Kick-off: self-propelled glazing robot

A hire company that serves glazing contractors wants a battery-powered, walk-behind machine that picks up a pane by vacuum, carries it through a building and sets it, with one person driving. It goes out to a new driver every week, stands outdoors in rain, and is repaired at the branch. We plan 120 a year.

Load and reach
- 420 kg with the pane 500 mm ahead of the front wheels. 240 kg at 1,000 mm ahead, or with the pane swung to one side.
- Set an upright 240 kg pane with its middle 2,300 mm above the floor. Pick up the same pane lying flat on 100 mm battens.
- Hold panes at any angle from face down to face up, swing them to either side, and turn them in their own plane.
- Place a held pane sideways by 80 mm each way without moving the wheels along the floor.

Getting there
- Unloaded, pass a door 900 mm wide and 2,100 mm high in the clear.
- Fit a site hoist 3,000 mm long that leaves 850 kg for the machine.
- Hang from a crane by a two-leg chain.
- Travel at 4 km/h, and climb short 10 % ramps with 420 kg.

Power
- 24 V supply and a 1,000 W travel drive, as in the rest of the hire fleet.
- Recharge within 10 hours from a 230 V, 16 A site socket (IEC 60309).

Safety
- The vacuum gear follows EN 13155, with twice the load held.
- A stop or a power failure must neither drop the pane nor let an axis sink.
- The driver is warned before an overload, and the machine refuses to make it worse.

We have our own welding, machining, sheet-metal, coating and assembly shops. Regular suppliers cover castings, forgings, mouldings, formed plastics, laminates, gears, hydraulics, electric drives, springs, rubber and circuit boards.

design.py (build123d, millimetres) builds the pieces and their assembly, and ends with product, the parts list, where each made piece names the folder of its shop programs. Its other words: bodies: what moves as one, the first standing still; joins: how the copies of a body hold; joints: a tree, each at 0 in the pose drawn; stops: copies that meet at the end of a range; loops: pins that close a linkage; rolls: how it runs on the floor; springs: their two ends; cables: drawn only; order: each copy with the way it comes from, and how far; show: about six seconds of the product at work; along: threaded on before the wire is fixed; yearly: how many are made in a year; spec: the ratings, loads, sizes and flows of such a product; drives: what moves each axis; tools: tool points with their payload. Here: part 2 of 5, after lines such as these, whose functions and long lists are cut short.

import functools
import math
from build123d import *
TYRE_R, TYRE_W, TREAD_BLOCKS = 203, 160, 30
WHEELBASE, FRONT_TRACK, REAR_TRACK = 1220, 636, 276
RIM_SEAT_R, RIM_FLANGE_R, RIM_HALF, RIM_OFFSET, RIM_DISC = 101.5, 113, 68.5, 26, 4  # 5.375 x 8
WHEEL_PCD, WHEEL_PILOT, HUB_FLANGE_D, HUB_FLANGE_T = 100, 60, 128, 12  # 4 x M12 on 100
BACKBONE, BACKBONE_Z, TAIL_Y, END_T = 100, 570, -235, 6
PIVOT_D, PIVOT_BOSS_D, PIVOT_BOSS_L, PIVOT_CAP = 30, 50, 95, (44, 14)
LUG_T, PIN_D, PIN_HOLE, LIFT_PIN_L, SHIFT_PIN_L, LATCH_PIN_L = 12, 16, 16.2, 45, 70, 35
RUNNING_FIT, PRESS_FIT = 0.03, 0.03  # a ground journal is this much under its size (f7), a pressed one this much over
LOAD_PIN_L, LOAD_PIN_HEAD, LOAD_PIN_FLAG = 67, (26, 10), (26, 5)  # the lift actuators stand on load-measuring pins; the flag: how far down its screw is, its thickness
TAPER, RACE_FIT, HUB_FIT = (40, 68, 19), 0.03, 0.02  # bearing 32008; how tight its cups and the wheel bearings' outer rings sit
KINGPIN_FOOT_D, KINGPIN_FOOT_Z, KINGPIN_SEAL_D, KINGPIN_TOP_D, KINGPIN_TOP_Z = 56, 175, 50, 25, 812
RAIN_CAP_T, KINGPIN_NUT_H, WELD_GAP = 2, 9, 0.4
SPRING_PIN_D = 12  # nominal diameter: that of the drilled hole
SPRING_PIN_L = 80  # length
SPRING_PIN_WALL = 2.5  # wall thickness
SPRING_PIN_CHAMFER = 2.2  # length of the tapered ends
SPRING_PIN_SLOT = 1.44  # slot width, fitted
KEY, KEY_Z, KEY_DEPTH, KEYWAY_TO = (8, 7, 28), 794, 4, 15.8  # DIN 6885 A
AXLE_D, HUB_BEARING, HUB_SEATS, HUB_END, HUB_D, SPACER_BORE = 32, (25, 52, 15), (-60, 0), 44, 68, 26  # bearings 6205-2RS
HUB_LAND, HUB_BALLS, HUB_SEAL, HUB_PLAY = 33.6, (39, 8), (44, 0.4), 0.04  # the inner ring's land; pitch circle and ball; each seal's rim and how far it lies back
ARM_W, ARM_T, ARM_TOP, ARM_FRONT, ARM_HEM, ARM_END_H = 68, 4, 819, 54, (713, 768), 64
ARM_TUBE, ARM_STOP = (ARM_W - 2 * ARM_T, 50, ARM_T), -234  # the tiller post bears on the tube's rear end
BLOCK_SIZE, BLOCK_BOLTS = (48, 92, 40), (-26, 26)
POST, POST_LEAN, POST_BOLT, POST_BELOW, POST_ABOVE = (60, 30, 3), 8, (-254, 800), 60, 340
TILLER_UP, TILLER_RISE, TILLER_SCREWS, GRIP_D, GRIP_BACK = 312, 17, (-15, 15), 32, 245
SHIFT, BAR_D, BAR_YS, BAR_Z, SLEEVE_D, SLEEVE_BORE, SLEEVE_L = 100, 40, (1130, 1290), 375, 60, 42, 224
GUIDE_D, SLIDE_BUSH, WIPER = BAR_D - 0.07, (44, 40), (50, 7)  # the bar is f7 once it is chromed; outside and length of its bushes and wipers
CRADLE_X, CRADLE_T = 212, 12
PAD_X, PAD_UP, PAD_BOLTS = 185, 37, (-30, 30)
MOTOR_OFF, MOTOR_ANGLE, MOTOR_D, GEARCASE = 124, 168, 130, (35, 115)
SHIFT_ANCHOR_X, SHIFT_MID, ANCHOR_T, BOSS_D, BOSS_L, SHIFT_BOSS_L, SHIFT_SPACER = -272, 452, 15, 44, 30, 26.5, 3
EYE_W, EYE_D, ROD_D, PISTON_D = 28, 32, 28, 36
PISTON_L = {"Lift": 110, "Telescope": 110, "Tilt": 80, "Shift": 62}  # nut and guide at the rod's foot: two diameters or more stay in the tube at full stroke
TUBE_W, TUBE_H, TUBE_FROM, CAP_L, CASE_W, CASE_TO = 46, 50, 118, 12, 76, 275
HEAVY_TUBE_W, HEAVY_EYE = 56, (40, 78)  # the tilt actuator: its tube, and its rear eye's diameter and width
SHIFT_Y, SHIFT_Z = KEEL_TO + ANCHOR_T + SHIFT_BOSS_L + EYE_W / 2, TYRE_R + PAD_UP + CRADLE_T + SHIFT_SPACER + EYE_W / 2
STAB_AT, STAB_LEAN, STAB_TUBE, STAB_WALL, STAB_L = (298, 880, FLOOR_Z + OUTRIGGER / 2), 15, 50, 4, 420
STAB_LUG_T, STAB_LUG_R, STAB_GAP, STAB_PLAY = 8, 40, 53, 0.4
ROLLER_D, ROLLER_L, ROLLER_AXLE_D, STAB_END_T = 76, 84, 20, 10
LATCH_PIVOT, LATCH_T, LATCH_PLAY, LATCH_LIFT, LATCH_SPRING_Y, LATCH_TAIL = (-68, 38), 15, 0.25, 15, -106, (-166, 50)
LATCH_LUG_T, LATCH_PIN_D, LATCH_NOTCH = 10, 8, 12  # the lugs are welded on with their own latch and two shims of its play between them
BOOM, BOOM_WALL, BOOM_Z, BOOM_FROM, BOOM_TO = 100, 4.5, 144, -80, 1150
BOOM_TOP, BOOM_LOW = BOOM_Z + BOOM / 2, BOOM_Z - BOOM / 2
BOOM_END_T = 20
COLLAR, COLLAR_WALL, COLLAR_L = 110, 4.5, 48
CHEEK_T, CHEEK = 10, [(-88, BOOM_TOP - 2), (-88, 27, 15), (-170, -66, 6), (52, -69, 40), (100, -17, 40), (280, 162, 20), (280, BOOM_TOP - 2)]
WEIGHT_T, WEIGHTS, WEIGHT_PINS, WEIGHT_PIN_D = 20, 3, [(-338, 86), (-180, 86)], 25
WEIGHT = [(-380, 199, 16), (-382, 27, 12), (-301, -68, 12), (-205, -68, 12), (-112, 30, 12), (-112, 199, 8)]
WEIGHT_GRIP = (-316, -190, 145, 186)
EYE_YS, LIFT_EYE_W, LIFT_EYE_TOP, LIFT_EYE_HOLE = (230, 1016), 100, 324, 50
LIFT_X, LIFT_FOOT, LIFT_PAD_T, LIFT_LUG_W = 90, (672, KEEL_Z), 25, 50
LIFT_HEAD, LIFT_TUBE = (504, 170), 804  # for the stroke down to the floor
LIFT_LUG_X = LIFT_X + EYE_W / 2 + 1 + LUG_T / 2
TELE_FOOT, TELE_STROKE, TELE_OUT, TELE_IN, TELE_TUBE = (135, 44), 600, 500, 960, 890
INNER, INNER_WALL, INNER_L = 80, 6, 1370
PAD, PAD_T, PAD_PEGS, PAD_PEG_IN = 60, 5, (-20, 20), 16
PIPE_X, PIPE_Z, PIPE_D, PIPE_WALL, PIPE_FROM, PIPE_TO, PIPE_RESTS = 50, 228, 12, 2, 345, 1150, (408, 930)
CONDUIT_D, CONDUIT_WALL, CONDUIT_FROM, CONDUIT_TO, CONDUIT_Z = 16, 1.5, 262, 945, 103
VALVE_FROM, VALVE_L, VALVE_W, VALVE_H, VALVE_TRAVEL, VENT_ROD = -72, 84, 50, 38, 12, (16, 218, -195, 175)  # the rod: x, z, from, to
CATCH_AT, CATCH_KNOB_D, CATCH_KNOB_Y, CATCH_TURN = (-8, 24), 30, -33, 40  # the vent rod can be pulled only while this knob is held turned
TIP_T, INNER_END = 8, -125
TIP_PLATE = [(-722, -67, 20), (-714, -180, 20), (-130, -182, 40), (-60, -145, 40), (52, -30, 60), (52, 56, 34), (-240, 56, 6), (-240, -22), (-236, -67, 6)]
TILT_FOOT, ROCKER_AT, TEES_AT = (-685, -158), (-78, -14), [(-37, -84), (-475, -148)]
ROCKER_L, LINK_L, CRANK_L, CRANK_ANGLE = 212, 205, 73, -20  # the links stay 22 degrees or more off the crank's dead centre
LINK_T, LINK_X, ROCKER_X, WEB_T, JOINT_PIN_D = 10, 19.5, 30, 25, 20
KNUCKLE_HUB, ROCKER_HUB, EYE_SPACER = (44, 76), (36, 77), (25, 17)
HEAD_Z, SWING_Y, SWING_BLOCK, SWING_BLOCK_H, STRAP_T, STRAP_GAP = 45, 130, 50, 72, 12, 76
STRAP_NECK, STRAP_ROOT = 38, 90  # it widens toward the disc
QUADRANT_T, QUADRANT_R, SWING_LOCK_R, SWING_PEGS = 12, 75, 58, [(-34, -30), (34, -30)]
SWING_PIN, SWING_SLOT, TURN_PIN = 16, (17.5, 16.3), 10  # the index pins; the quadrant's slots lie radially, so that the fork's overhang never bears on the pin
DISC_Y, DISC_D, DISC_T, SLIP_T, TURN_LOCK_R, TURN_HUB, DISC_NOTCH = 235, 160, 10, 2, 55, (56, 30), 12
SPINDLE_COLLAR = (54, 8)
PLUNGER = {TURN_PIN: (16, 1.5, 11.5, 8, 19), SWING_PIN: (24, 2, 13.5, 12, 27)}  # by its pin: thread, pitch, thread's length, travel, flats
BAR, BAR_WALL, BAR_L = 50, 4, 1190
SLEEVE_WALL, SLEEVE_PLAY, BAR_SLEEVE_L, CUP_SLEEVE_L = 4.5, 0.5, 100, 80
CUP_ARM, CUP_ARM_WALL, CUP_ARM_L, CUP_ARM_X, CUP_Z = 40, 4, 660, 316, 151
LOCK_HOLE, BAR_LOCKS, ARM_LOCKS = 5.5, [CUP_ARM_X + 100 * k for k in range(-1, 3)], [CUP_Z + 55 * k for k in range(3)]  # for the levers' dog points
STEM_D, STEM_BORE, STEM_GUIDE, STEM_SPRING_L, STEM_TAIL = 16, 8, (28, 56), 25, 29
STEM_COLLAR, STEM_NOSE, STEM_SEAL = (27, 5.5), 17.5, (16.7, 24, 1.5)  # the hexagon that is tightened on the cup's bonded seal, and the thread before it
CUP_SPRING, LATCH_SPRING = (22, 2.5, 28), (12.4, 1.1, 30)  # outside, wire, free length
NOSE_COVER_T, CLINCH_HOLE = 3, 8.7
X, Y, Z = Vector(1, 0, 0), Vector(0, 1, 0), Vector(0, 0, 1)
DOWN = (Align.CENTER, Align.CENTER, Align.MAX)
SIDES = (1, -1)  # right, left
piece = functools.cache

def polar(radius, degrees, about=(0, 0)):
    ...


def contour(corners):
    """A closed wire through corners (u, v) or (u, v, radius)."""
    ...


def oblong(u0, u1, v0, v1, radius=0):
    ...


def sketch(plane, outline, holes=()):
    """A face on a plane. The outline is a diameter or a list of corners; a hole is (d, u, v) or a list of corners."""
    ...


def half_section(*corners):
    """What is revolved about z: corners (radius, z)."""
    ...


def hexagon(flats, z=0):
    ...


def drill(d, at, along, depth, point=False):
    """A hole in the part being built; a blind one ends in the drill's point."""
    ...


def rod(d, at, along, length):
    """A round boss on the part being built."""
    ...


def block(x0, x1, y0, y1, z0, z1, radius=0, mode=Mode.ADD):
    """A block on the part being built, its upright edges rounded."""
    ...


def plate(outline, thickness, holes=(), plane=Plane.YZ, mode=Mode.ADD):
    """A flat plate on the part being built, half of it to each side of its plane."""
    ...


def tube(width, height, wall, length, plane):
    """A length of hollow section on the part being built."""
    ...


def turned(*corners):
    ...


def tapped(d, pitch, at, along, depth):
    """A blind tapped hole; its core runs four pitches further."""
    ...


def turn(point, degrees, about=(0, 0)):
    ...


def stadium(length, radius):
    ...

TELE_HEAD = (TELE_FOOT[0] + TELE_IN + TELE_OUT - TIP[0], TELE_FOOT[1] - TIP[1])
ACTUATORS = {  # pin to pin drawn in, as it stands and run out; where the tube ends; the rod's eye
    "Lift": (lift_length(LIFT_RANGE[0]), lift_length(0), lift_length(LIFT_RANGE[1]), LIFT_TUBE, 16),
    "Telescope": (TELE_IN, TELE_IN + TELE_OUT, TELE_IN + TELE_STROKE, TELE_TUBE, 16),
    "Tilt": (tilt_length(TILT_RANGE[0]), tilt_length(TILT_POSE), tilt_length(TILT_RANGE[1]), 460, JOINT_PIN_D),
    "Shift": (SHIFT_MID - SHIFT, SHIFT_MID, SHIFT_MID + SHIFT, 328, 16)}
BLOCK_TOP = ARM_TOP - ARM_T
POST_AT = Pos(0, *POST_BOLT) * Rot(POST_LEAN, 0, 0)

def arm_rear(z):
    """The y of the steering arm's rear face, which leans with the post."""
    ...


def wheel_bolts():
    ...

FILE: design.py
@piece
def make_hub_spacer():
    with BuildPart() as spacer:
        extrude(sketch(Plane.XY, AXLE_D, [(SPACER_BORE, 0, 0)]), amount=HUB_SEATS[1] - HUB_SEATS[0] - HUB_BEARING[2])
    return spacer.part


@piece
def make_steering_block():
    w, l, h = BLOCK_SIZE
    with BuildPart() as hub:
        block(-w / 2, w / 2, ARM_FRONT - l, ARM_FRONT, -h, 0)
        drill(KINGPIN_TOP_D, (0, 0, 0), -Z, h)
        block(0, KEYWAY_TO, -KEY[0] / 2, KEY[0] / 2, -h, 0, mode=Mode.SUBTRACT)
        for side in SIDES:
            drill(6, (side * w / 2, 0, KEY_Z - BLOCK_TOP), -side * X, w / 2)
        for y in BLOCK_BOLTS:
            tapped(10, 1.5, (0, y, 0), -Z, 22)
    return hub.part


@piece
def make_steering_arm():
    w, h, wall = ARM_TUBE
    with BuildPart() as arm:
        tube(w, h, wall, ARM_FRONT - ARM_STOP, Plane.XZ.offset(-ARM_FRONT))
        drill(2 * KEYWAY_TO + 2.4, (0, 0, -h / 2), Z, wall)
        drill(8, (-w / 2, 0, KEY_Z - ARM_TOP + h / 2), X, w)
        for y in BLOCK_BOLTS:
            drill(11, (0, y, h / 2), -Z, wall)
    return arm.part


@piece
def make_arm_side_plate():
    top = ARM_TOP - 3
    with BuildPart() as flank:
        plate([(arm_rear(ARM_HEM[0]), ARM_HEM[0]), (ARM_FRONT, ARM_HEM[1]), (ARM_FRONT, top), (arm_rear(top), top, 6)], ARM_T, [(10.5, POST_BOLT[0], POST_BOLT[1] - 4), (8, 0, KEY_Z)])
    return flank.part


@piece
def make_arm_end_plate():
    with BuildPart() as end:
        plate(oblong(ARM_T - ARM_W / 2, ARM_W / 2 - ARM_T, 0, ARM_END_H), ARM_T, plane=Plane.XZ)
    return end.part


POST_BOLT_AT = (POST_AT.inverse() * Pos(0, POST_BOLT[0], POST_BOLT[1] - 4)).position


@piece
def make_tiller_post():
    w, d, wall = POST
    with BuildPart() as post:
        tube(w, d, wall, POST_BELOW + POST_ABOVE, Plane.XY.offset(-POST_BELOW))
        drill(10.5, POST_BOLT_AT - X * w / 2, X, w)
        for x in TILLER_SCREWS:
            drill(9, (x, -d / 2, TILLER_UP), Y, wall)
            drill(15, (x, d / 2, TILLER_UP), -Y, wall)  # the way in for the screw
    return post.part


@piece
def make_post_cap():
    w, d, _ = POST
    with BuildPart() as cap:
        plate(oblong(1 - w / 2, w / 2 - 1, 1 - d / 2, d / 2 - 1, 4), 3, plane=Plane.XY)
    return cap.part


# ---------------------------------------------------------------- side shift
FOOT_Z = TYRE_R + PAD_UP


@piece
def make_cradle_plate():
    with BuildPart() as cradle:
        plate([(WHEELBASE - 70, FOOT_Z), (WHEELBASE + 60, FOOT_Z), (BAR_YS[1] + 36, BAR_Z - 30, 30), (BAR_YS[1] + 36, BAR_Z + 34, 30), (BAR_YS[0] - 36, BAR_Z + 34, 30), (BAR_YS[0] - 36, BAR_Z - 30, 30)], CRADLE_T,
              [(16.5, y, BAR_Z) for y in BAR_YS])
    return cradle.part


@piece
def make_cradle_foot():
    with BuildPart() as foot:
        plate([(CRADLE_X, -52), (CRADLE_X, 52), (PAD_X - 25, 52, 10), (PAD_X - 25, -52, 10)], CRADLE_T, [(13, PAD_X, y) for y in PAD_BOLTS], Plane.XY)
    return foot.part


@piece
def make_cradle_arm():
    x, y = SHIFT_ANCHOR_X + SHIFT_MID, SHIFT_Y - WHEELBASE
    with BuildPart() as arm:
        plate([(x - 20, y - 24, 18), (x + 24, y - 24, 20), (CRADLE_X, y + 80), (CRADLE_X, 52), (PAD_X - 25, 52, 10), (PAD_X - 50, -60, 30), (x - 20, y + 45, 30)], CRADLE_T, [(PIN_D, x, y)] + [(13, PAD_X, v) for v in PAD_BOLTS], Plane.XY)
    return arm.part


@piece
def make_guide_bar():
    r = GUIDE_D / 2
    with BuildPart() as bar:
        turned((0, -CRADLE_X), (r - 1, -CRADLE_X), (r, 1 - CRADLE_X), (r, CRADLE_X - 1), (r - 1, CRADLE_X), (0, CRADLE_X))
        for side in SIDES:
            tapped(16, 2, (0, 0, side * CRADLE_X), -side * Z, 32)
    return bar.part


# ---------------------------------------------------------------- stabilisers
STAB_ROOT = STAB_LUG_R + 2


@piece
def make_stabiliser_knuckle():
    r = STAB_TUBE / 2
    with BuildPart() as knuckle:
        plate([(-r, -STAB_ROOT), (r, -STAB_ROOT), (r, r), (-r, r, r)], STAB_TUBE, [(18, 0, 0)], Plane.XY)  # takes two bushes 16 x 18
    return knuckle.part


@piece
def make_stabiliser_arm():
    with BuildPart() as arm:
        tube(STAB_TUBE, STAB_TUBE, STAB_WALL, STAB_L - STAB_ROOT, Plane.XZ.offset(STAB_ROOT))
        drill(4, (0, LATCH_SPRING_Y, STAB_TUBE / 2), -Z, STAB_WALL)
        drill(6, (0, 40 - STAB_L, -STAB_TUBE / 2), Z, STAB_WALL)  # vent and drain
    return arm.part


@piece
def make_stabiliser_end():
    r = STAB_TUBE / 2 - 1
    with BuildPart() as end:
        plate(oblong(-r, r, -r, r, 5), STAB_END_T, [(ROLLER_AXLE_D + 0.3, 0, 0)], Plane.XZ)
    return end.part


@piece
def make_roller_axle():
    r, end = ROLLER_AXLE_D / 2, STAB_END_T + ROLLER_L + 6
    with BuildPart() as axle:
        turned((0, 0), (r, 0), (r, STAB_END_T), (r + 4, STAB_END_T), (r + 4, STAB_END_T + 6), (r, STAB_END_T + 6), (r, end - 1), (r - 1, end), (0, end))
        tapped(8, 1.25, (0, 0, end), -Z, 18)
    return axle.part


@piece
def make_latch_lug():
    front, low = -STAB_ROOT - LATCH_PIVOT[0], STAB_TUBE / 2 - LATCH_PIVOT[1]
    with BuildPart() as lug:
        plate([(-16, low), (front, low), (front, 4, 4), (8, 11, 9), (-11, 11, 9)], LATCH_LUG_T, [(LATCH_PIN_D, 0, 0)])
    return lug.part


@piece
def make_latch():
    (y, z), (tail, under), nose, foot = LATCH_PIVOT, LATCH_TAIL, LATCH_NOTCH - 2 - STAB_LUG_R, STAB_TUBE / 2
    tooth = STAB_GAP / 2 + 2
    with BuildPart() as latch:
        plate([(nose, tooth), (nose - 3, z + 8, 3), (y, under + 9, 20), (tail, under + 9, 4), (tail, under, 4), (y - 24, under, 6), (y - 9, z - 11, 6), (y + 16, z - 11), (y + 18, foot), (-STAB_ROOT - 2, foot), (-STAB_ROOT, tooth)],
              LATCH_T, [(LATCH_PIN_D, y, z)])
        drill(4, (0, LATCH_SPRING_Y, under), Z, 9)
    return latch.part


@piece
def make_latch_spring():  # the room that the fitted coil takes
    with BuildPart() as spring:
        extrude(sketch(Plane.XY, LATCH_SPRING[0], [(LATCH_SPRING[0] - 2 * LATCH_SPRING[1], 0, 0)]), amount=LATCH_TAIL[1] - STAB_TUBE / 2)
    return spring.part


# ---------------------------------------------------------------- boom
CHEEK_X = (BOOM + CHEEK_T) / 2
STACK_X = WEIGHT_T * (WEIGHTS + 0.5)
FACES = [Rot(0, 90 * k, 0) for k in range(4)]  # the four sides of a boom tube


def peg_holes(d, y, size, wall):
    for face in FACES:
        for x in PAD_PEGS:
            at = face * Pos(x, y, size / 2)
            drill(d, at.position, -at.z_axis.direction, wall)


@piece
def make_outer_boom():
    with BuildPart() as boom:
        tube(BOOM, BOOM, BOOM_WALL, BOOM_TO - BOOM_FROM, Plane.XZ.offset(-BOOM_TO))
        peg_holes(6, BOOM_TO - PAD_PEG_IN, BOOM, BOOM_WALL)
    return boom.part


@piece
def make_boom_collar():
    with BuildPart() as collar:
        tube(COLLAR, COLLAR, COLLAR_WALL, COLLAR_L, Plane.XZ)
        peg_holes(12, -PAD_PEG_IN, COLLAR, COLLAR_WALL)
    return collar.part


@piece
def make_right_cheek():
    with BuildPart() as cheek:
        plate(CHEEK, CHEEK_T, [(PIVOT_D, 0, 0)])
    return cheek.part


@piece
def make_left_cheek():
    with BuildPart() as cheek:
        plate(CHEEK, CHEEK_T, [(PIVOT_D, 0, 0)])
        y, z = TELE_FOOT
        plate([(y - 20, z + 20, 20), (y - 20, z - 20, 20), (y + 60, z - 20), (y + 60, z + 20)], CHEEK_T, mode=Mode.SUBTRACT)  # the way in for the telescope actuator's bolt
    return cheek.part


@piece
def make_boom_end_plate():
    with BuildPart() as end:
        plate(oblong(2 - BOOM / 2, BOOM / 2 - 2, 2 - BOOM / 2, BOOM / 2 - 2, 6), BOOM_END_T, plane=Plane.XZ)
    return end.part


@piece
def make_weight_carrier():
    neck = [(WEIGHT[4][0], BOOM_LOW + 6), (BOOM_FROM - BOOM_END_T, BOOM_LOW + 6), (BOOM_FROM - BOOM_END_T, BOOM_TOP - 6), (WEIGHT[5][0], BOOM_TOP - 6)]
    with BuildPart() as carrier:
        plate(WEIGHT[:5] + neck + WEIGHT[5:], WEIGHT_T, [(WEIGHT_PIN_D + 0.5, *p) for p in WEIGHT_PINS])
    return carrier.part


@piece
def make_tail_weight():
    with BuildPart() as weight:
        plate(WEIGHT, WEIGHT_T, [(WEIGHT_PIN_D + 0.5, *p) for p in WEIGHT_PINS] + [oblong(*WEIGHT_GRIP, (WEIGHT_GRIP[3] - WEIGHT_GRIP[2]) / 2)])
    return weight.part


@piece
def make_weight_pin():
    r, end = WEIGHT_PIN_D / 2, STACK_X + 16
    with BuildPart() as pin:
        turned((0, -end), (r - 2, -end), (r, 2 - end), (r, end - 2), (r - 2, end), (0, end))
        for side in SIDES:
            drill(6.2, (-r, 0, side * (STACK_X + 5)), X, 2 * r)
    return pin.part


@piece
def make_lifting_eye():
    half, high = LIFT_EYE_W / 2, LIFT_EYE_TOP - BOOM_TOP
    with BuildPart() as eye:
        plate([(-half, 0), (half, 0), (half, high, half), (-half, high, half)], LUG_T, [(LIFT_EYE_HOLE, 0, high - 44)])
    return eye.part


def lift_lug_outline():
    half, top = LIFT_LUG_W / 2, BOOM_TOP - LIFT_HEAD[1]
    return [(-half, top), (-half, -20, 18), (half, -20, 18), (half, top)]


@piece
def make_lift_pad():
    with BuildPart() as pad:
        plate(lift_lug_outline(), LIFT_PAD_T, [(12, 0, 0)])
    return pad.part


@piece
def make_lift_lug():
    with BuildPart() as lug:
        plate(lift_lug_outline(), LUG_T, [(PIN_HOLE, 0, 0)])
    return lug.part


@piece
def make_lift_bridge():
    half = LIFT_LUG_X + LUG_T / 2
    with BuildPart() as bridge:
        plate(oblong(-half, half, -LIFT_LUG_W / 2 - 4, LIFT_LUG_W / 2 + 4, 3), LUG_T, plane=Plane.XY)
    return bridge.part


@piece
def make_telescope_lug():
    top = BOOM_LOW - TELE_FOOT[1]
    with BuildPart() as lug:
        plate([(-45, top), (-20, -21, 18), (20, -21, 18), (32, top)], LUG_T, [(PIN_D, 0, 0)])
    return lug.part


@piece
def make_pipe_rest():
    high = PIPE_Z - BOOM_TOP
    with BuildPart() as rest:
        plate([(-40, 0), (40, 0), (PIPE_X + 14, high - 10, 6), (PIPE_X + 14, high + 13, 10), (-PIPE_X - 14, high + 13, 10), (-PIPE_X - 14, high - 10, 6)], END_T, [(PIPE_D + 0.3, s * PIPE_X, high) for s in SIDES], Plane.XZ)
    return rest.part


@piece
def make_vacuum_pipe():
    with BuildPart() as pipe:
        extrude(sketch(Plane.XY, PIPE_D, [(PIPE_D - 2 * PIPE_WALL, 0, 0)]), amount=PIPE_TO - PIPE_FROM)
    return pipe.part


@piece
def make_conduit():
    with BuildPart() as conduit:
        extrude(sketch(Plane.XY, CONDUIT_D, [(CONDUIT_D - 2 * CONDUIT_WALL, 0, 0)]), amount=CONDUIT_TO - CONDUIT_FROM)
    return conduit.part


@piece
def make_conduit_clip():
    r = CONDUIT_D / 2
    with BuildPart() as clip:
        plate([(-r, 30), (0, 30, 3), (r + 6, 6, 10), (r + 6, -6, 2), (r, -6), (r, r, r), (-r, r)], END_T, plane=Plane.XZ)
    return clip.part


VALVE_SCREWS = [(-19, 11), (4, 11)]
VENT_AT = (VENT_ROD[0], VENT_ROD[1] - BOOM_TOP)


@piece
def make_valve_lug():
    top = VALVE_H + 3
    slots = [corner for x, z in (VENT_AT, CATCH_AT) for corner in ((x + 4.5, top), (x + 4.5, z - 4.5, 4.5), (x - 4.5, z - 4.5, 4.5), (x - 4.5, top))]
    with BuildPart() as lug:
        plate([(-30, 0), (30, 0), (30, top, 4), *slots, (-30, top, 8)], END_T, [(6.6, *p) for p in VALVE_SCREWS], Plane.XZ)
    return lug.part


@piece
def make_pivot_pin():
    r, end = PIVOT_D / 2 - 0.01, CHEEK_X + CHEEK_T / 2
    with BuildPart() as pin:
        turned((0, -end), (r - 1, -end), (r, 1.5 - end), (r, end - 1.5), (r - 1, end), (0, end))
        for side in SIDES:
            tapped(10, 1.5, (0, 0, side * end), -side * Z, 20)
    return pin.part


@piece
def make_pivot_cap():
    r, h = PIVOT_CAP[0] / 2, PIVOT_CAP[1]
    with BuildPart() as cap:
        turned((5.5, 0), (r, 0), (r, h - 2), (r - 2, h), (10, h), (10, 7), (5.5, 7))
    return cap.part


@piece
def make_slide_pad():
    with BuildPart() as pad:
        plate(oblong(-PAD / 2, PAD / 2, PAD_PEG_IN - PAD, PAD_PEG_IN, 4), PAD_T, [(6.2, x, 0) for x in PAD_PEGS], Plane.XY)
    return pad.part


INNER_PEGS = INNER_END - INNER_L + PAD - PAD_PEG_IN + 4


@piece
def make_inner_boom():
    with BuildPart() as boom:
        tube(INNER, INNER, INNER_WALL, INNER_L, Plane.XZ.offset(-INNER_END))
        peg_holes(6, INNER_PEGS, INNER, INNER_WALL)
    return boom.part


@piece
def make_tip_plate():
    with BuildPart() as tip:
        plate(TIP_PLATE, TIP_T, [(JOINT_PIN_D, *p) for p in ((0, 0), TILT_FOOT)] + [(PIN_D, *p) for p in (ROCKER_AT, TELE_HEAD)] + [(4, *p) for p in TEES_AT])
    return tip.part


@piece
def make_eye_spacer():
    with BuildPart() as spacer:
        extrude(sketch(Plane.XY, EYE_SPACER[0], [(EYE_SPACER[1], 0, 0)]), amount=(INNER - EYE_W) / 2 - 0.3)
    return spacer.part


# ---------------------------------------------------------------- tilt linkage
def bushed_hub(d, length, bore):
    end, seat = length / 2, bore / 2
    turned((seat + 0.5, -end), (d / 2, -end), (d / 2, end), (seat + 0.5, end), (seat, end - 0.5), (seat, 0.5 - end))


@piece
def make_rocker_hub():
    with BuildPart() as hub:
        bushed_hub(*ROCKER_HUB, 18)  # takes two bushes 16 x 18
    return hub.part


@piece
def make_rocker():
    with BuildPart() as rocker:
        edge = [(-28, 28, 27), (14, 28, 20), (50, 20, 30), (ROCKER_L + 22, 20, 19)]  # narrowed beyond its own hub, to pass the knuckle's hub
        plate([(y, -z, r) for y, z, r in edge] + edge[::-1], LINK_T, [(ROCKER_HUB[0] + 0.3, 0, 0), (JOINT_PIN_D, ROCKER_L, 0)])
    return rocker.part


@piece
def make_tilt_link():
    with BuildPart() as link:
        plate(stadium(LINK_L, 21), LINK_T, [(23, 0, 0), (23, LINK_L, 0)])  # takes two bushes 20 x 23
    return link.part


def grooved_pin(grip, seat=0):
    """A ground pin for two circlips DIN 471 20 x 1.2 (groove 19 x 1.3), grip apart; its middle may be a seat to press in."""
    r, a = (JOINT_PIN_D - RUNNING_FIT) / 2, grip / 2
    half = [((JOINT_PIN_D + PRESS_FIT) / 2, seat / 2 - 1), (r, seat / 2)] * bool(seat) + [(r, a), (9.5, a), (9.5, a + 1.3), (r, a + 1.3), (r, a + 3.2), (r - 0.6, a + 3.8), (0, a + 3.8)]
    turned(*half, *((u, -v) for u, v in half[::-1]))


ROCKER_GRIP, CRANK_GRIP = 2 * ROCKER_X + LINK_T + 0.4, 2 * LINK_X + LINK_T + 0.4


@piece
def make_rocker_pin():
    with BuildPart() as pin:
        grooved_pin(ROCKER_GRIP)
    return pin.part


@piece
def make_crank_pin():
    with BuildPart() as pin:
        grooved_pin(CRANK_GRIP, WEB_T)
    return pin.part


@piece
def make_knuckle_hub():
    with BuildPart() as hub:
        bushed_hub(*KNUCKLE_HUB, 23)  # takes two bushes 20 x 23
    return hub.part


@piece
def make_knuckle_web():
    front, crank = SWING_Y - SWING_BLOCK / 2, polar(CRANK_L, CRANK_ANGLE)
    with BuildPart() as web:
        plate([(front, HEAD_Z - 30), (front, HEAD_Z + 30), (60, HEAD_Z + 26, 40), (-44, 26, 34), (-32, -36, 30), (crank[0] + 22, crank[1] - 30, 24), (front - 10, 0, 10)], WEB_T, [(KNUCKLE_HUB[0] + 0.4, 0, 0), (JOINT_PIN_D, *crank)])
    return web.part


# ---------------------------------------------------------------- fitted bolts: the ground shank is the journal, and reaches through both cheeks
FITTED = {PIN_D: (12, 21, 3), JOINT_PIN_D: (16, 27, 3.5)}  # by its shank: the thread, its length and its relief
TIP_GRIP, SWING_GRIP, TELE_GRIP, STAB_GRIP = INNER + 2 * TIP_T, STRAP_GAP + 2 * STRAP_T, EYE_W + 1 + 2 * LUG_T, STAB_GAP + 2 * STAB_LUG_T


def bolt_shank(d, grip):
    """The corners (radius, z) from the tip to the head, which bears at z = 0. The shank ends just inside the far cheek."""
    size, threaded, relief = FITTED[d]
    r, shoulder, core = (d - RUNNING_FIT) / 2, 0.2 - grip, round(size / 2 - 0.75 * PITCH[size], 1)
    tip = shoulder - threaded
    return [(0, tip), (core, tip), (size / 2, tip + size / 2 - core), (size / 2, shoulder - relief), (core, shoulder - relief), (core, shoulder), (r - 0.5, shoulder), (r, shoulder + 0.5), (r, 0)]


def fitted_bolt(d, grip):
    chamfered_hexagon(FLATS[d], HEX_HEAD[d])
    turned(*bolt_shank(d, grip), (0, 0))


@piece
def make_head_bolt():
    with BuildPart() as bolt:
        fitted_bolt(JOINT_PIN_D, TIP_GRIP)
    return bolt.part


@piece
def make_swing_bolt():
    with BuildPart() as bolt:
        fitted_bolt(JOINT_PIN_D, SWING_GRIP)
    return bolt.part


@piece
def make_tip_bolt():
    with BuildPart() as bolt:
        fitted_bolt(PIN_D, TIP_GRIP)
    return bolt.part


@piece
def make_telescope_bolt():
    with BuildPart() as bolt:
        fitted_bolt(PIN_D, TELE_GRIP)
    return bolt.part


@piece
def make_stabiliser_bolt():
    with BuildPart() as bolt:
        fitted_bolt(PIN_D, STAB_GRIP)
    return bolt.part


# ---------------------------------------------------------------- head
@piece
def make_swing_block():
    r = SWING_BLOCK / 2
    with BuildPart() as swing:
        plate(oblong(-r, r, -r, r), SWING_BLOCK_H, [(23, 0, 0)], Plane.XY)  # takes two bushes 20 x 23
    return swing.part


@piece
def make_quadrant():
    r, front, notch, (long, wide) = QUADRANT_R, SWING_BLOCK / 2, SWING_BLOCK / 2 + 0.3, SWING_SLOT
    slot = oblong(SWING_LOCK_R - long / 2, SWING_LOCK_R + long / 2, -wide / 2, wide / 2)
    with BuildPart() as quadrant:
        plate([(-r, -40, 12), (-notch, -40), (-notch, front), (notch, front), (notch, -40), (r, -40, 12), (r, r, r), (-r, r, r)], QUADRANT_T,
              [[(*turn(corner[:2], 45 * k), wide / 2) for corner in slot] for k in range(5)] + [(6, *p) for p in SWING_PEGS], Plane.XY)
    return quadrant.part


def strap_outline():
    r, reach = SWING_BLOCK / 2, DISC_Y - SWING_Y
    return [(-r, -r, r), (r, -r, r), (r, STRAP_NECK, 12), (STRAP_ROOT / 2, reach), (-STRAP_ROOT / 2, reach), (-r, STRAP_NECK, 12)]


@piece
def make_upper_strap():
    with BuildPart() as strap:
        plate(strap_outline(), STRAP_T, [(JOINT_PIN_D, 0, 0), (PLUNGER[SWING_PIN][0], 0, SWING_LOCK_R)], Plane.XY)
    return strap.part


@piece
def make_lower_strap():
    with BuildPart() as strap:
        plate(strap_outline(), STRAP_T, [(JOINT_PIN_D, 0, 0)], Plane.XY)
    return strap.part


@piece
def make_fork_disc():
    with BuildPart() as disc:
        plate(DISC_D, DISC_T, [(TURN_HUB[0] + 0.3, 0, 0), (PLUNGER[TURN_PIN][0], -TURN_LOCK_R, 0)], Plane.XZ)
        plate(oblong(DISC_D / 2 - DISC_NOTCH, DISC_D, -DISC_NOTCH / 2, DISC_NOTCH / 2, DISC_NOTCH / 2), DISC_T, plane=Plane.XZ, mode=Mode.SUBTRACT)
    return disc.part


@piece
def make_fork_hub():
    with BuildPart() as hub:
        bushed_hub(*TURN_HUB, 34)  # takes a bush 30 x 34
    return hub.part


@piece
def make_slip_disc():
    with BuildPart() as disc:
        plate(DISC_D - 2, SLIP_T, [(43, 0, 0), (16.6, -TURN_LOCK_R, 0)], Plane.XZ)
    return disc.part


@piece
def make_index_disc():
    with BuildPart() as disc:
        plate(DISC_D, DISC_T, [(PIVOT_D + 0.3, 0, 0)] + [(TURN_PIN + 0.1, *polar(TURN_LOCK_R, 45 * k)) for k in range(8)], Plane.XZ)
    return disc.part


SPINDLE_L = DISC_T - 3 + SLIP_T + TURN_HUB[1] + 0.1


@piece
def make_spindle():
    r, end = PIVOT_D / 2 - 0.01, SPINDLE_L + SPINDLE_COLLAR[1] + 26
    with BuildPart() as spindle:
        turned((0, 0), (r, 0), (r, SPINDLE_L - 1), (r - 0.7, SPINDLE_L), (10, SPINDLE_L), (10, end - 1.7), (8.3, end), (0, end))
    return spindle.part


@piece
def make_thrust_collar():
    r, h = SPINDLE_COLLAR[0] / 2, SPINDLE_COLLAR[1]
    with BuildPart() as collar:
        turned((10.25, 0), (r, 0), (r, h - 1), (r - 1, h), (10.25, h))
    return collar.part


STOP_SCREW_IN = 22


@piece
def make_main_bar():
    with BuildPart() as bar:
        tube(BAR, BAR, BAR_WALL, BAR_L, Plane.YZ.offset(-BAR_L / 2))
        for side in SIDES:
            drill(4, (side * (BAR_L / 2 - STOP_SCREW_IN), -BAR / 2, 0), Y, BAR_WALL)
            for x in BAR_LOCKS:
                drill(LOCK_HOLE, (side * x, -BAR / 2, 0), Y, BAR_WALL)
    return bar.part


BAR_SLEEVE, CUP_SLEEVE = (size + 2 * (SLEEVE_WALL + SLEEVE_PLAY) for size in (BAR, CUP_ARM))


@piece
def make_bar_sleeve():
    with BuildPart() as sleeve:
        tube(BAR_SLEEVE, BAR_SLEEVE, SLEEVE_WALL, BAR_SLEEVE_L, Plane.YZ.offset(-BAR_SLEEVE_L / 2))
        drill(9, (0, -BAR_SLEEVE / 2, 0), Y, SLEEVE_WALL)
    return sleeve.part


@piece
def make_cup_arm():
    with BuildPart() as arm:
        tube(CUP_ARM, CUP_ARM, CUP_ARM_WALL, CUP_ARM_L, Plane.XY.offset(-CUP_ARM_L / 2))
        for side in SIDES:
            drill(4, (0, -CUP_ARM / 2, side * (CUP_ARM_L / 2 - STOP_SCREW_IN)), Y, CUP_ARM_WALL)
            for z in ARM_LOCKS:
                drill(LOCK_HOLE, (-CUP_ARM / 2, 0, side * z), X, CUP_ARM_WALL)
    return arm.part


@piece
def make_cup_sleeve():
    with BuildPart() as sleeve:
        tube(CUP_SLEEVE, CUP_SLEEVE, SLEEVE_WALL, CUP_SLEEVE_L, Plane.XY.offset(-CUP_SLEEVE_L / 2))
        drill(9, (-CUP_SLEEVE / 2, 0, 0), X, SLEEVE_WALL)
    return sleeve.part


@piece
def make_stem_guide():
    with BuildPart() as guide:
        bushed_hub(*STEM_GUIDE, STEM_D + 0.2)
    return guide.part


STEM_SHANK = STEM_TAIL + STEM_GUIDE[1] + STEM_SPRING_L
STEM_L, CUP_OFF = STEM_SHANK + STEM_COLLAR[1] + STEM_NOSE, STEM_GUIDE[1] / 2 + STEM_SPRING_L + STEM_COLLAR[1] + STEM_SEAL[2]


def stem_section():
    """The corners (radius, z) of the stem, round the outside from its tail and back through the bore. The collar is the bar's own hexagon."""
    r, relief, collar, face = STEM_D / 2, STEM_D / 2 - 1.5, STEM_COLLAR[0] / math.sqrt(3), STEM_L - STEM_NOSE
    return [(5.4, 0), (r - 1.3, 0), (r, 1.3), (r, STEM_SHANK), (collar, STEM_SHANK), (collar, face), (relief, face), (relief, face + 3), (r, face + 3), (r, STEM_L - 1.3), (r - 1.3, STEM_L),
            (STEM_BORE / 2, STEM_L), (STEM_BORE / 2, 14.3), (4.5, 14), (4.5, 10), (5, 10), (5, 0.7)]


@piece
def make_cup_stem():
    with BuildPart() as stem:
        turned(*stem_section())
        extrude(hexagon(STEM_COLLAR[0]), amount=STEM_L, mode=Mode.INTERSECT)
    return stem.part


@piece
def make_cup_spring():  # the room that the fitted coil takes
    with BuildPart() as spring:
        extrude(sketch(Plane.XY, CUP_SPRING[0], [(CUP_SPRING[0] - 2 * CUP_SPRING[1], 0, 0)]), amount=STEM_SPRING_L)
    return spring.part


# ---------------------------------------------------------------- standard parts
PITCH = {3: 0.5, 4: 0.7, 5: 0.8, 6: 1, 8: 1.25, 10: 1.5, 12: 1.75, 16: 2, 20: 2.5, 24: 3}
FLATS = {6: 10, 8: 13, 10: 16, 12: 18, 16: 24, 20: 30}
HEX_HEAD = {6: 4, 8: 5.3, 10: 6.4, 12: 7.5, 16: 10, 20: 12.5}
NUT_H = {6: 5.2, 10: 8.4, 12: 10.8, 16: 14.8, 20: 18}
WASHER = {6: (6.4, 12, 1.6), 8: (8.4, 16, 1.6), 10: (10.5, 20, 2), 12: (13, 24, 2.5), 16: (17, 30, 3), 20: (21, 37, 3)}
CAP_HEAD = {3: 5.5, 4: 7, 5: 8.5, 6: 10, 8: 13}
SHOULDER_SCREW = {8: (6, 11, 13, 5.5), 16: (12, 18, 24, 11)}  # ISO 7379: thread and its length, head and its height
SEAL_WEB = 19.3  # inside of the bonded seal's steel ring
BUTTON_HEAD = {6: (10.5, 3.3), 8: (14, 4.4), 10: (17.5, 5.5)}


def chamfered_hexagon(flats, height, z=0):
    """A hexagon with its corners turned off, on the part being built; it comes first."""
    r, drop = flats / 2, flats * 0.062
    extrude(hexagon(flats, z), amount=height)
    revolve(half_section((0, z), (r, z), (1.16 * r, z + drop), (1.16 * r, z + height - drop), (r, z + height), (0, z + height)), Axis.Z, mode=Mode.INTERSECT)


@piece
def hex_bolt(d, length):
    with BuildPart() as bolt:
        chamfered_hexagon(FLATS[d], HEX_HEAD[d])
        turned((0, 0), (d / 2, 0), (d / 2, 0.6 - length), (d / 2 - 0.6, -length), (0, -length))
    return bolt.part


@piece
def cap_screw(d, length):
    with BuildPart() as screw:
        turned((0, d), (CAP_HEAD[d] / 2, d, d / 10), (CAP_HEAD[d] / 2, 0), (d / 2, 0), (d / 2, -length), (0, -length))
        extrude(hexagon(0.8 * d, d / 2), amount=d, mode=Mode.SUBTRACT)
    return screw.part


@piece
def shoulder_screw(d, length):
    """Its head bears at z = 0."""
    size, threaded, head, high = SHOULDER_SCREW[d]
    r, tip = d / 2 - 0.02, -length - threaded
    with BuildPart() as screw:
        turned((0, high), (head / 2, high, d / 16), (head / 2, 0), (r, 0), (r, -length), (size / 2, -length), (size / 2, tip + 0.6), (size / 2 - 0.6, tip), (0, tip))
        extrude(hexagon(d / 2, high / 2), amount=high, mode=Mode.SUBTRACT)
    return screw.part


@piece
def button_screw(d, length):
    across, high = BUTTON_HEAD[d]
    with BuildPart() as screw:
        turned((0, high), (0.36 * across, high, high), (across / 2, 0.15 * high), (across / 2, 0), (d / 2, 0), (d / 2, -length), (0, -length))
        extrude(hexagon(0.62 * d, 0.4 * high), amount=d, mode=Mode.SUBTRACT)
    return screw.part


@piece
def set_screw(d, length):
    with BuildPart() as screw:
        turned((0, 0), (d / 2, 0), (d / 2, 0.6 - length), (d / 2 - 0.6, -length), (0, -length))
        extrude(hexagon(d / 2), amount=-d / 2, mode=Mode.SUBTRACT)
    return screw.part


@piece
def lock_nut(d):
    with BuildPart() as nut:
        chamfered_hexagon(FLATS[d], NUT_H[d])
        turned((0, NUT_H[d]), (0.47 * FLATS[d], NUT_H[d]), (0.4 * FLATS[d], NUT_H[d] + 0.3 * d), (0, NUT_H[d] + 0.3 * d))
        drill(d, (0, 0, 0), Z, 2 * d)
    return nut.part


@piece
def plain_nut(d, flats, height):
    with BuildPart() as nut:
        chamfered_hexagon(flats, height)
        drill(d, (0, 0, 0), Z, height)
    return nut.part


@piece
def ring(bore, outside, height):
    with BuildPart() as part:
        extrude(sketch(Plane.XY, outside, [(bore, 0, 0)] if bore else []), amount=height)
    return part.part


def washer(d):
    return ring(*WASHER[d])


def make_spring_pin_pin():
    with BuildPart() as pin:
        with Locations((0, 0, -SPRING_PIN_L / 2)):
            Cylinder(SPRING_PIN_D / 2, SPRING_PIN_L)
            chamfer(pin.edges().filter_by(GeomType.CIRCLE), SPRING_PIN_CHAMFER, 0.5 * SPRING_PIN_WALL)
            Cylinder(SPRING_PIN_D / 2 - SPRING_PIN_WALL, SPRING_PIN_L, mode=Mode.SUBTRACT)
        with Locations((0, -SPRING_PIN_D / 2, -SPRING_PIN_L / 2)):
            Box(SPRING_PIN_SLOT, SPRING_PIN_D, SPRING_PIN_L, mode=Mode.SUBTRACT)
    return pin.part


@piece
def make_pad_pin():  # ISO 8752 6 x 10, as it sits in its hole
    with BuildPart() as pin:
        turned((1.8, 0), (2.4, 0), (3, 1.1), (3, 8.9), (2.4, 10), (1.8, 10))
        block(0, 6, -0.36, 0.36, 0, 10, mode=Mode.SUBTRACT)
    return pin.part


@piece
def make_clinch_nut():
    with BuildPart() as nut:
        turned((3, -0.9), (CLINCH_HOLE / 2, -0.9), (CLINCH_HOLE / 2, 0), (5.5, 0), (5.5, 4), (3, 4))
    return nut.part

@piece
def threaded_rod(d, length):
    with BuildPart() as stud:
        Cylinder(d / 2, length, align=DOWN)
    return stud.part


@piece
def flanged_bush(bore, outside, length, flange):
    """Steel-backed, lined with PTFE; its flange sits on z = 0."""
    wall, inside = (outside - bore) / 2, bore / 2 + 0.03
    with BuildPart() as bush:
        turned((inside, wall), (flange / 2, wall), (flange / 2, 0), (outside / 2, 0), (outside / 2, wall + 0.6 - length), (outside / 2 - 0.25, wall - length), (inside, wall - length))
    return bush.part


@piece
def make_circlip():
    with BuildPart() as clip:
        extrude(sketch(Plane.XY, 23.6, [(19, 0, 0)]), amount=1.2)
        block(-5, 5, 9.5, 13.6, 0, 1.2, 1.5)
        block(-0.8, 0.8, 9, 14, 0, 1.2, mode=Mode.SUBTRACT)
    return clip.part


@piece
def make_taper_cup():
    with BuildPart() as cup:
        turned((27.9, 0), (TAPER[1] / 2, 0, 1), (TAPER[1] / 2, 14.5), (31.5, 14.5))
    return cup.part


@piece
def make_taper_cone():
    with BuildPart() as cone:
        turned((TAPER[0] / 2, 0), (24, 0), (24, 1), (28.1, 1), (31.6, 15.1), (27, 17), (27, TAPER[2]), (TAPER[0] / 2, TAPER[2], 1))
    return cone.part


def ball_row(play):
    """The section of the hub bearing's balls and cage, from the inner ring's land out and back."""
    land, (pitch, ball), middle = HUB_LAND / 2 + play, HUB_BALLS, HUB_BEARING[2] / 2
    crest, half = (pitch + ball) / 2 + play, ball / 2 + play
    return [(land, middle - half), (crest, middle - half, half), (crest, middle + half, half), (land, middle + half)]


@piece
def make_hub_bearing_inner_ring():
    bore, _, width = HUB_BEARING
    with BuildPart() as inner:
        turned((bore / 2, 0, 1), (HUB_LAND / 2, 0), *ball_row(0), (HUB_LAND / 2, width), (bore / 2, width, 1))
    return inner.part


@piece
def make_hub_bearing_outer_ring():
    (_, outside, width), (rim, back), lip = HUB_BEARING, HUB_SEAL, HUB_LAND / 2 + HUB_PLAY
    with BuildPart() as outer:
        turned((outside / 2, 0, 1), (rim / 2, 0), (rim / 2, back), (lip, back), *ball_row(HUB_PLAY), (lip, width - back), (rim / 2, width - back), (rim / 2, width), (outside / 2, width, 1))
    return outer.part


@piece
def make_kingpin_nut():  # KM8
    with BuildPart() as nut:
        turned((20, 0), (25, 0), (29, 2.3), (29, KINGPIN_NUT_H), (20, KINGPIN_NUT_H))
        with PolarLocations(29, 4):
            Box(5, 6, 20, mode=Mode.SUBTRACT)
    return nut.part


@piece
def make_key():
    with BuildPart() as key:
        block(-KEY[2] / 2, KEY[2] / 2, -KEY[0] / 2, KEY[0] / 2, 0, KEY[1], KEY[0] / 2)
    return key.part


@piece
def make_hub_cap():
    r = HUB_BEARING[1] / 2 + 0.1
    with BuildPart() as cap:
        turned((0, 7), (r + 2, 5, 3), (r + 2, 0), (r, 0), (r, -8), (r - 2, -8), (r - 2, 2.5), (0, 4.5))
    return cap.part


@piece
def make_linch_pin():
    with BuildPart() as pin:
        rod(6, (-23.5, 0, 0), X, 36)
        rod(10, (WEIGHT_PIN_D / 2, 0, 0), X, 9)
        drill(2.4, (17, -5, 0), Y, 10)
    return pin.part


@piece
def make_linch_pin_ring():
    """Closed, it lies round the shaft, against the pin's side."""
    with BuildPart() as loop:
        path = contour([(0, -16, 8), (0, 16, 8), (-31, 16, 15.9), (-31, -16, 15.9)])
        sweep(sketch(Plane(path @ 0, z_dir=path % 0), 2.4), path)
    return loop.part


@piece
def tube_plug(size, wall):
    inner = size / 2 - wall
    with BuildPart() as plug:
        block(-size / 2, size / 2, -size / 2, size / 2, 0, 5, 1.5 * wall)
        chamfer(plug.edges().group_by(Axis.Z)[-1], 1.5)
        block(-inner, inner, -inner, inner, -13, 0, wall / 2)
        block(2 - inner, inner - 2, 2 - inner, inner - 2, -13, 1, mode=Mode.SUBTRACT)
    return plug.part


@piece
def make_clamping_lever():
    with BuildPart() as lever:
        turned((0, 26), (9.2, 26, 3), (9.2, 6), (6.5, 6), (6.5, 0), (4, 0), (4, -19.6), (3.6, -20), (2.5, -20), (2.5, -23.4), (1.9, -24), (0, -24))
        loft([sketch(Plane.YZ.offset(x), oblong(-w, w, z - h, z + h, 2.5)) for x, w, z, h in ((3, 7, 18, 6), (25, 5.5, 25, 4.5), (63, 5, 36, 3.5))])
    return lever.part


@piece
def plunger_body(pin):
    size, _, threaded, travel, flats = PLUNGER[pin]
    with BuildPart() as body:
        chamfered_hexagon(flats, 8)
        turned((0, 2 * travel), (size / 2, 2 * travel), (size / 2, 1 - threaded), (size / 2 - 1, -threaded), (0, -threaded))
        drill(pin + 0.06, (0, 0, -threaded), Z, threaded + 2 * travel)
        drill(pin + 3, (0, 0, 0), Z, travel + 2)  # the spring's room, which ends the pin's travel
    return body.part


@piece
def plunger_pin(pin):
    size, _, threaded, travel, _ = PLUNGER[pin]
    r, tip, knob, neck, rim = pin / 2, -threaded - travel, 2 * travel + 0.3, size / 2 + 1.5, size / 4 + 11.5
    with BuildPart() as plunger:
        turned((0, tip), (r - 0.8, tip), (r, tip + 0.8), (r, 0.1), (r + 1.3, 0.1), (r + 1.3, 1.9), (r, 1.9), (r, knob), (neck, knob), (neck, knob + 10, 4), (rim, knob + 16, 3), (rim, knob + 23, 3), (8, knob + 27, 8), (0, knob + 27))
    return plunger.part


@piece
def make_load_pin():  # its head bears at z = 0, and its lead leaves toward +x
    (head, high), (reach, flag), r = LOAD_PIN_HEAD, LOAD_PIN_FLAG, (PIN_D - RUNNING_FIT) / 2
    with BuildPart() as pin:
        turned((0, high), (head / 2, high, 1), (head / 2, 0), (r, 0), (r, 1 - LOAD_PIN_L), (r - 1, -LOAD_PIN_L), (0, -LOAD_PIN_L))
        extrude(sketch(Plane.XY, [(-9, 0), (-9, -reach - 9, 9), (9, -reach - 9, 9), (9, 0)], [(6.6, 0, -reach)]), amount=flag)
        rod(7, (0, 0, high / 2), X, head / 2 + 6)
    return pin.part


@piece
def make_seal_lip():
    bore, _, t = STEM_SEAL
    with BuildPart() as lip:
        turned((bore / 2, 0.3 * t), (bore / 2 + 0.3, -0.22), (bore / 2 + 0.65, -0.22), (SEAL_WEB / 2, 0), (SEAL_WEB / 2, t), (bore / 2 + 0.65, t + 0.22), (bore / 2 + 0.3, t + 0.22), (bore / 2, 0.7 * t))
    return lip.part


@piece
def make_gland():
    with BuildPart() as gland:
        chamfered_hexagon(19, 3.5)
        turned((0, -8), (8, -8), (8, 0), (7.6, 0), (7.6, 5.5), (10.6, 5.5), (10.6, 25, 5), (0, 25))
        drill(10, (0, 0, -8), Z, 33)
    return gland.part


@piece
def grommet(bore, hole, sheet):
    r, lip = hole / 2, hole / 2 + 2
    with BuildPart() as part:
        turned((bore / 2, 2.5), (lip, 2.5, 1.5), (lip, 0), (r, 0), (r, -sheet), (r + 1, -sheet), (r - 0.5, -sheet - 2.5), (bore / 2, -sheet - 2.5))
    return part.part


@piece
def standoff(d, flats, length):
    with BuildPart() as spacer:
        extrude(hexagon(flats), amount=length)
        rod(d, (0, 0, 0), -Z, d + 2)
        drill(d, (0, 0, length), -Z, 2 * d)
    return spacer.part


# ---------------------------------------------------------------- wheels and transaxle
@piece
def make_tyre():
    side, crown = TYRE_W / 2, TYRE_R - 6
    outer = [(RIM_SEAT_R, RIM_HALF), (RIM_FLANGE_R + 1, RIM_HALF), (128, side - 1, 20), (168, side + 1, 60), (187, 64, 14), (crown - 2, 36), (crown, 12)]
    inner = [(crown - 9, 30), (178, 62, 20), (130, side - 9, 20), (RIM_SEAT_R, RIM_HALF - 12)]
    flipped = lambda line: [(c[0], -c[1], *c[2:]) for c in line[::-1]]
    with BuildPart() as tyre:
        turned(*outer, *flipped(outer), *flipped(inner), *inner)
        blocks = []
        for row, (z, top, lean) in enumerate([(-43, TYRE_R - 3.5, 12), (-21.5, TYRE_R - 1, 5), (0, TYRE_R, 0), (21.5, TYRE_R - 1, -5), (43, TYRE_R - 3.5, -12)]):
            one = Pos(top, 0, z) * Rot(0, lean, 0) * Rot(45 * (-1) ** row, 0, 0) * Pos(-5, 0, 0)
            blocks += [Rot(0, 0, 360 * (k + row % 2 / 2) / TREAD_BLOCKS) * one for k in range(TREAD_BLOCKS)]
        with Locations(blocks):
            Box(10, 34, 16)
        with Locations([Rot(0, 0, 360 * (k + 0.5) / TREAD_BLOCKS) * Pos(184, 0, s * 65) * Rot(0, -s * 40, 0) for s in SIDES for k in range(TREAD_BLOCKS)]):
            Box(9, 27, 19)
    return tyre.part


@piece
def make_rim():
    seat, flange, half, well = RIM_SEAT_R, RIM_FLANGE_R, RIM_HALF, 89
    with BuildPart() as rim:
        turned((flange, half + 3.5, 1.5), (flange, half), (seat, half), (seat, 48), (well, 40), (well, -36), (seat, -46), (seat, -half), (flange, -half), (flange, -half - 3.5, 1.5), (seat - 3, -half - 3.5, 5), (seat - 3, -47.5, 4),
               (well - 3, -37.5, 4), (well - 3, RIM_OFFSET), (WHEEL_PILOT / 2, RIM_OFFSET), (WHEEL_PILOT / 2, RIM_OFFSET + RIM_DISC), (well - 3, RIM_OFFSET + RIM_DISC, 4), (well - 3, 41.5, 4), (seat - 3, 49.5, 4), (seat - 3, half + 3.5, 5))
        for u, v in wheel_bolts():
            drill(13, (u, v, RIM_OFFSET), Z, RIM_DISC)
        rod(8, (*polar(92, 35), 44), (*polar(-0.6, 35), 1), 24)  # valve
    return rim.part


MOTOR_AT = polar(MOTOR_OFF, MOTOR_ANGLE)
HUB_X = FRONT_TRACK / 2 + RIM_OFFSET
AXLE_END, SHAFT_D, SHAFT_L, MOTOR_L = HUB_X - HUB_FLANGE_T - 30, 30, 200, 180


@piece
def make_transaxle_case():
    x0, x1 = GEARCASE
    with BuildPart() as case:
        extrude(sketch(Plane(Pos(x0, 0, 0) * Rot(MOTOR_ANGLE, 0, 0) * Location(Plane.YZ)), [(-92, -100, 88), (MOTOR_OFF + 68, -66, 62), (MOTOR_OFF + 68, 66, 62), (-92, 100, 88)]), amount=x1 - x0)
        chamfer(case.edges().group_by(Axis.X)[-1], 14)
        rod(56, (-AXLE_END, 0, 0), X, 2 * AXLE_END)
        for x in (x0 - 12, x1):
            rod(100, (x, 0, 0), X, 12)
        for side in SIDES:
            rod(72, (side * AXLE_END, 0, 0), -side * X, 40)  # wheel bearings
            block(side * PAD_X - 22, side * PAD_X + 22, -45, 45, 10, PAD_UP, 5)
            drill(SHAFT_D + 0.1, (side * AXLE_END, 0, 0), -side * X, SHAFT_L)
            drill(60, (side * (AXLE_END - 8), 0, 0), -side * X, 24)
            for y in PAD_BOLTS:
                drill(12, (side * PAD_X, y, PAD_UP), -Z, 24)
    return case.part


@piece
def make_half_shaft():
    back, flange = RIM_OFFSET - HUB_FLANGE_T, HUB_FLANGE_D / 2
    end = back - 30
    with BuildPart() as shaft:
        turned((0, HUB_END), (WHEEL_PILOT / 2 - 0.1, HUB_END, 5), (WHEEL_PILOT / 2 - 0.1, RIM_OFFSET), (flange, RIM_OFFSET), (flange, back), (30, back), (24, end + 1), (SHAFT_D / 2, end + 1), (SHAFT_D / 2, end - 8.1),
               (29.9, end - 8.1), (29.9, end - 31.9), (SHAFT_D / 2, end - 31.9), (SHAFT_D / 2, end + 2 - SHAFT_L), (0, end + 2 - SHAFT_L))
        for u, v in wheel_bolts():
            drill(12, (u, v, RIM_OFFSET), -Z, HUB_FLANGE_T)
    return shaft.part


@piece
def make_drive_motor():
    r = MOTOR_D / 2
    with BuildPart() as motor:
        turned((0, 0), (r, 0), (r, 22), (r - 3, 22), (r - 3, MOTOR_L - 25), (r, MOTOR_L - 25), (r, MOTOR_L, 6), (0, MOTOR_L))
        block(-30, 30, r - 12, r + 10, 110, 150, 4)  # terminals
    return motor.part


@piece
def make_drive_brake():
    with BuildPart() as brake:
        turned((0, 0), (52, 0), (52, 42, 5), (0, 42))
    return brake.part


@piece
def make_roller():
    r = ROLLER_D / 2
    with BuildPart() as roller:
        turned((27, 0.5), (r - 1, 0.5, 5), (r, ROLLER_L / 2), (r - 1, ROLLER_L - 0.5, 5), (27, ROLLER_L - 0.5))
    return roller.part


@piece
def make_roller_core():
    with BuildPart() as core:
        extrude(sketch(Plane.XY.offset(0.5), 54, [(30.2, 0, 0)]), amount=ROLLER_L - 1)
        drill(34, (0, 0, 14), Z, ROLLER_L - 28)
    return core.part


@piece
def make_roller_sleeve():
    with BuildPart() as sleeve:
        turned((ROLLER_AXLE_D / 2, 0), (15, 0), (15, 14.1), (16.8, 14.1), (16.8, ROLLER_L - 14.1), (15, ROLLER_L - 14.1), (15, ROLLER_L), (ROLLER_AXLE_D / 2, ROLLER_L))
    return sleeve.part


# ---------------------------------------------------------------- actuators
def actuator_bore(kind):
    """The room in which the rod's nut travels from stop to stop."""
    shortest, _, longest, end, _ = ACTUATORS[kind]
    travel = longest - shortest + PISTON_L[kind] + 0.1
    drill(PISTON_D, (0, 0, end - CAP_L), -Z, travel)


def tube_width(kind):
    return HEAVY_TUBE_W if kind == "Tilt" else TUBE_W


def tube_outline(kind):
    w, h, c = tube_width(kind) / 2, TUBE_H / 2, 6
    return [(-w, c - h), (c - w, -h), (w - c, -h), (w, c - h), (w, h - c), (w - c, h), (c - w, h), (-w, h - c)]


@piece
def actuator_housing(kind):
    (eye, wide), hump, heel = (HEAVY_EYE, 27, 10) if kind == "Tilt" else ((EYE_D, EYE_W), 35, 0)
    with BuildPart() as housing:
        plate([(-26, 52, 12), (-hump, TUBE_FROM, 16), (28, TUBE_FROM), (28, CASE_TO - 22), (-2, CASE_TO - 22), (-2, CASE_TO), (104, CASE_TO, 14), (104, 56 + heel, 30), (58 - heel, 26, 22), (16, 30, 14)], CASE_W)
        for side in SIDES:
            extrude(sketch(Plane.XY, [(side * (CASE_W / 2 + 1), 70), (side * (CASE_W / 2 + 1), 106), (side * 10, 106), (side * CASE_W / 2, 104, 26), (side * CASE_W / 2, 70)]), amount=CASE_TO, mode=Mode.SUBTRACT)
        plate(oblong(-eye / 2, eye / 2, -eye / 2, 60, eye / 2), wide, [(ACTUATORS[kind][4] + 0.1, 0, 0)])
        extrude(sketch(Plane.XY.offset(TUBE_FROM), tube_outline(kind)), amount=CASE_TO, mode=Mode.SUBTRACT)
        for side in SIDES:
            for y, z in ((38, 48), (40, 96), (70, 80)):
                drill(8, (side * CASE_W / 2, y, z), -side * X, 4)
        actuator_bore(kind)
    return housing.part


@piece
def actuator_tube(kind):
    end = ACTUATORS[kind][3] - CAP_L
    with BuildPart() as profile:
        extrude(sketch(Plane.XY.offset(TUBE_FROM), tube_outline(kind)), amount=end - TUBE_FROM)
        for side in SIDES:
            block(side * tube_width(kind) / 2 - 1.2, side * tube_width(kind) / 2 + 1.2, -13, -9, TUBE_FROM, end, mode=Mode.SUBTRACT)
        actuator_bore(kind)
    return profile.part


@piece
def actuator_cap(kind):
    with BuildPart() as cap:
        extrude(sketch(Plane.XY, tube_outline(kind), [(ROD_D + 0.1, 0, 0)]), amount=CAP_L)
    return cap.part
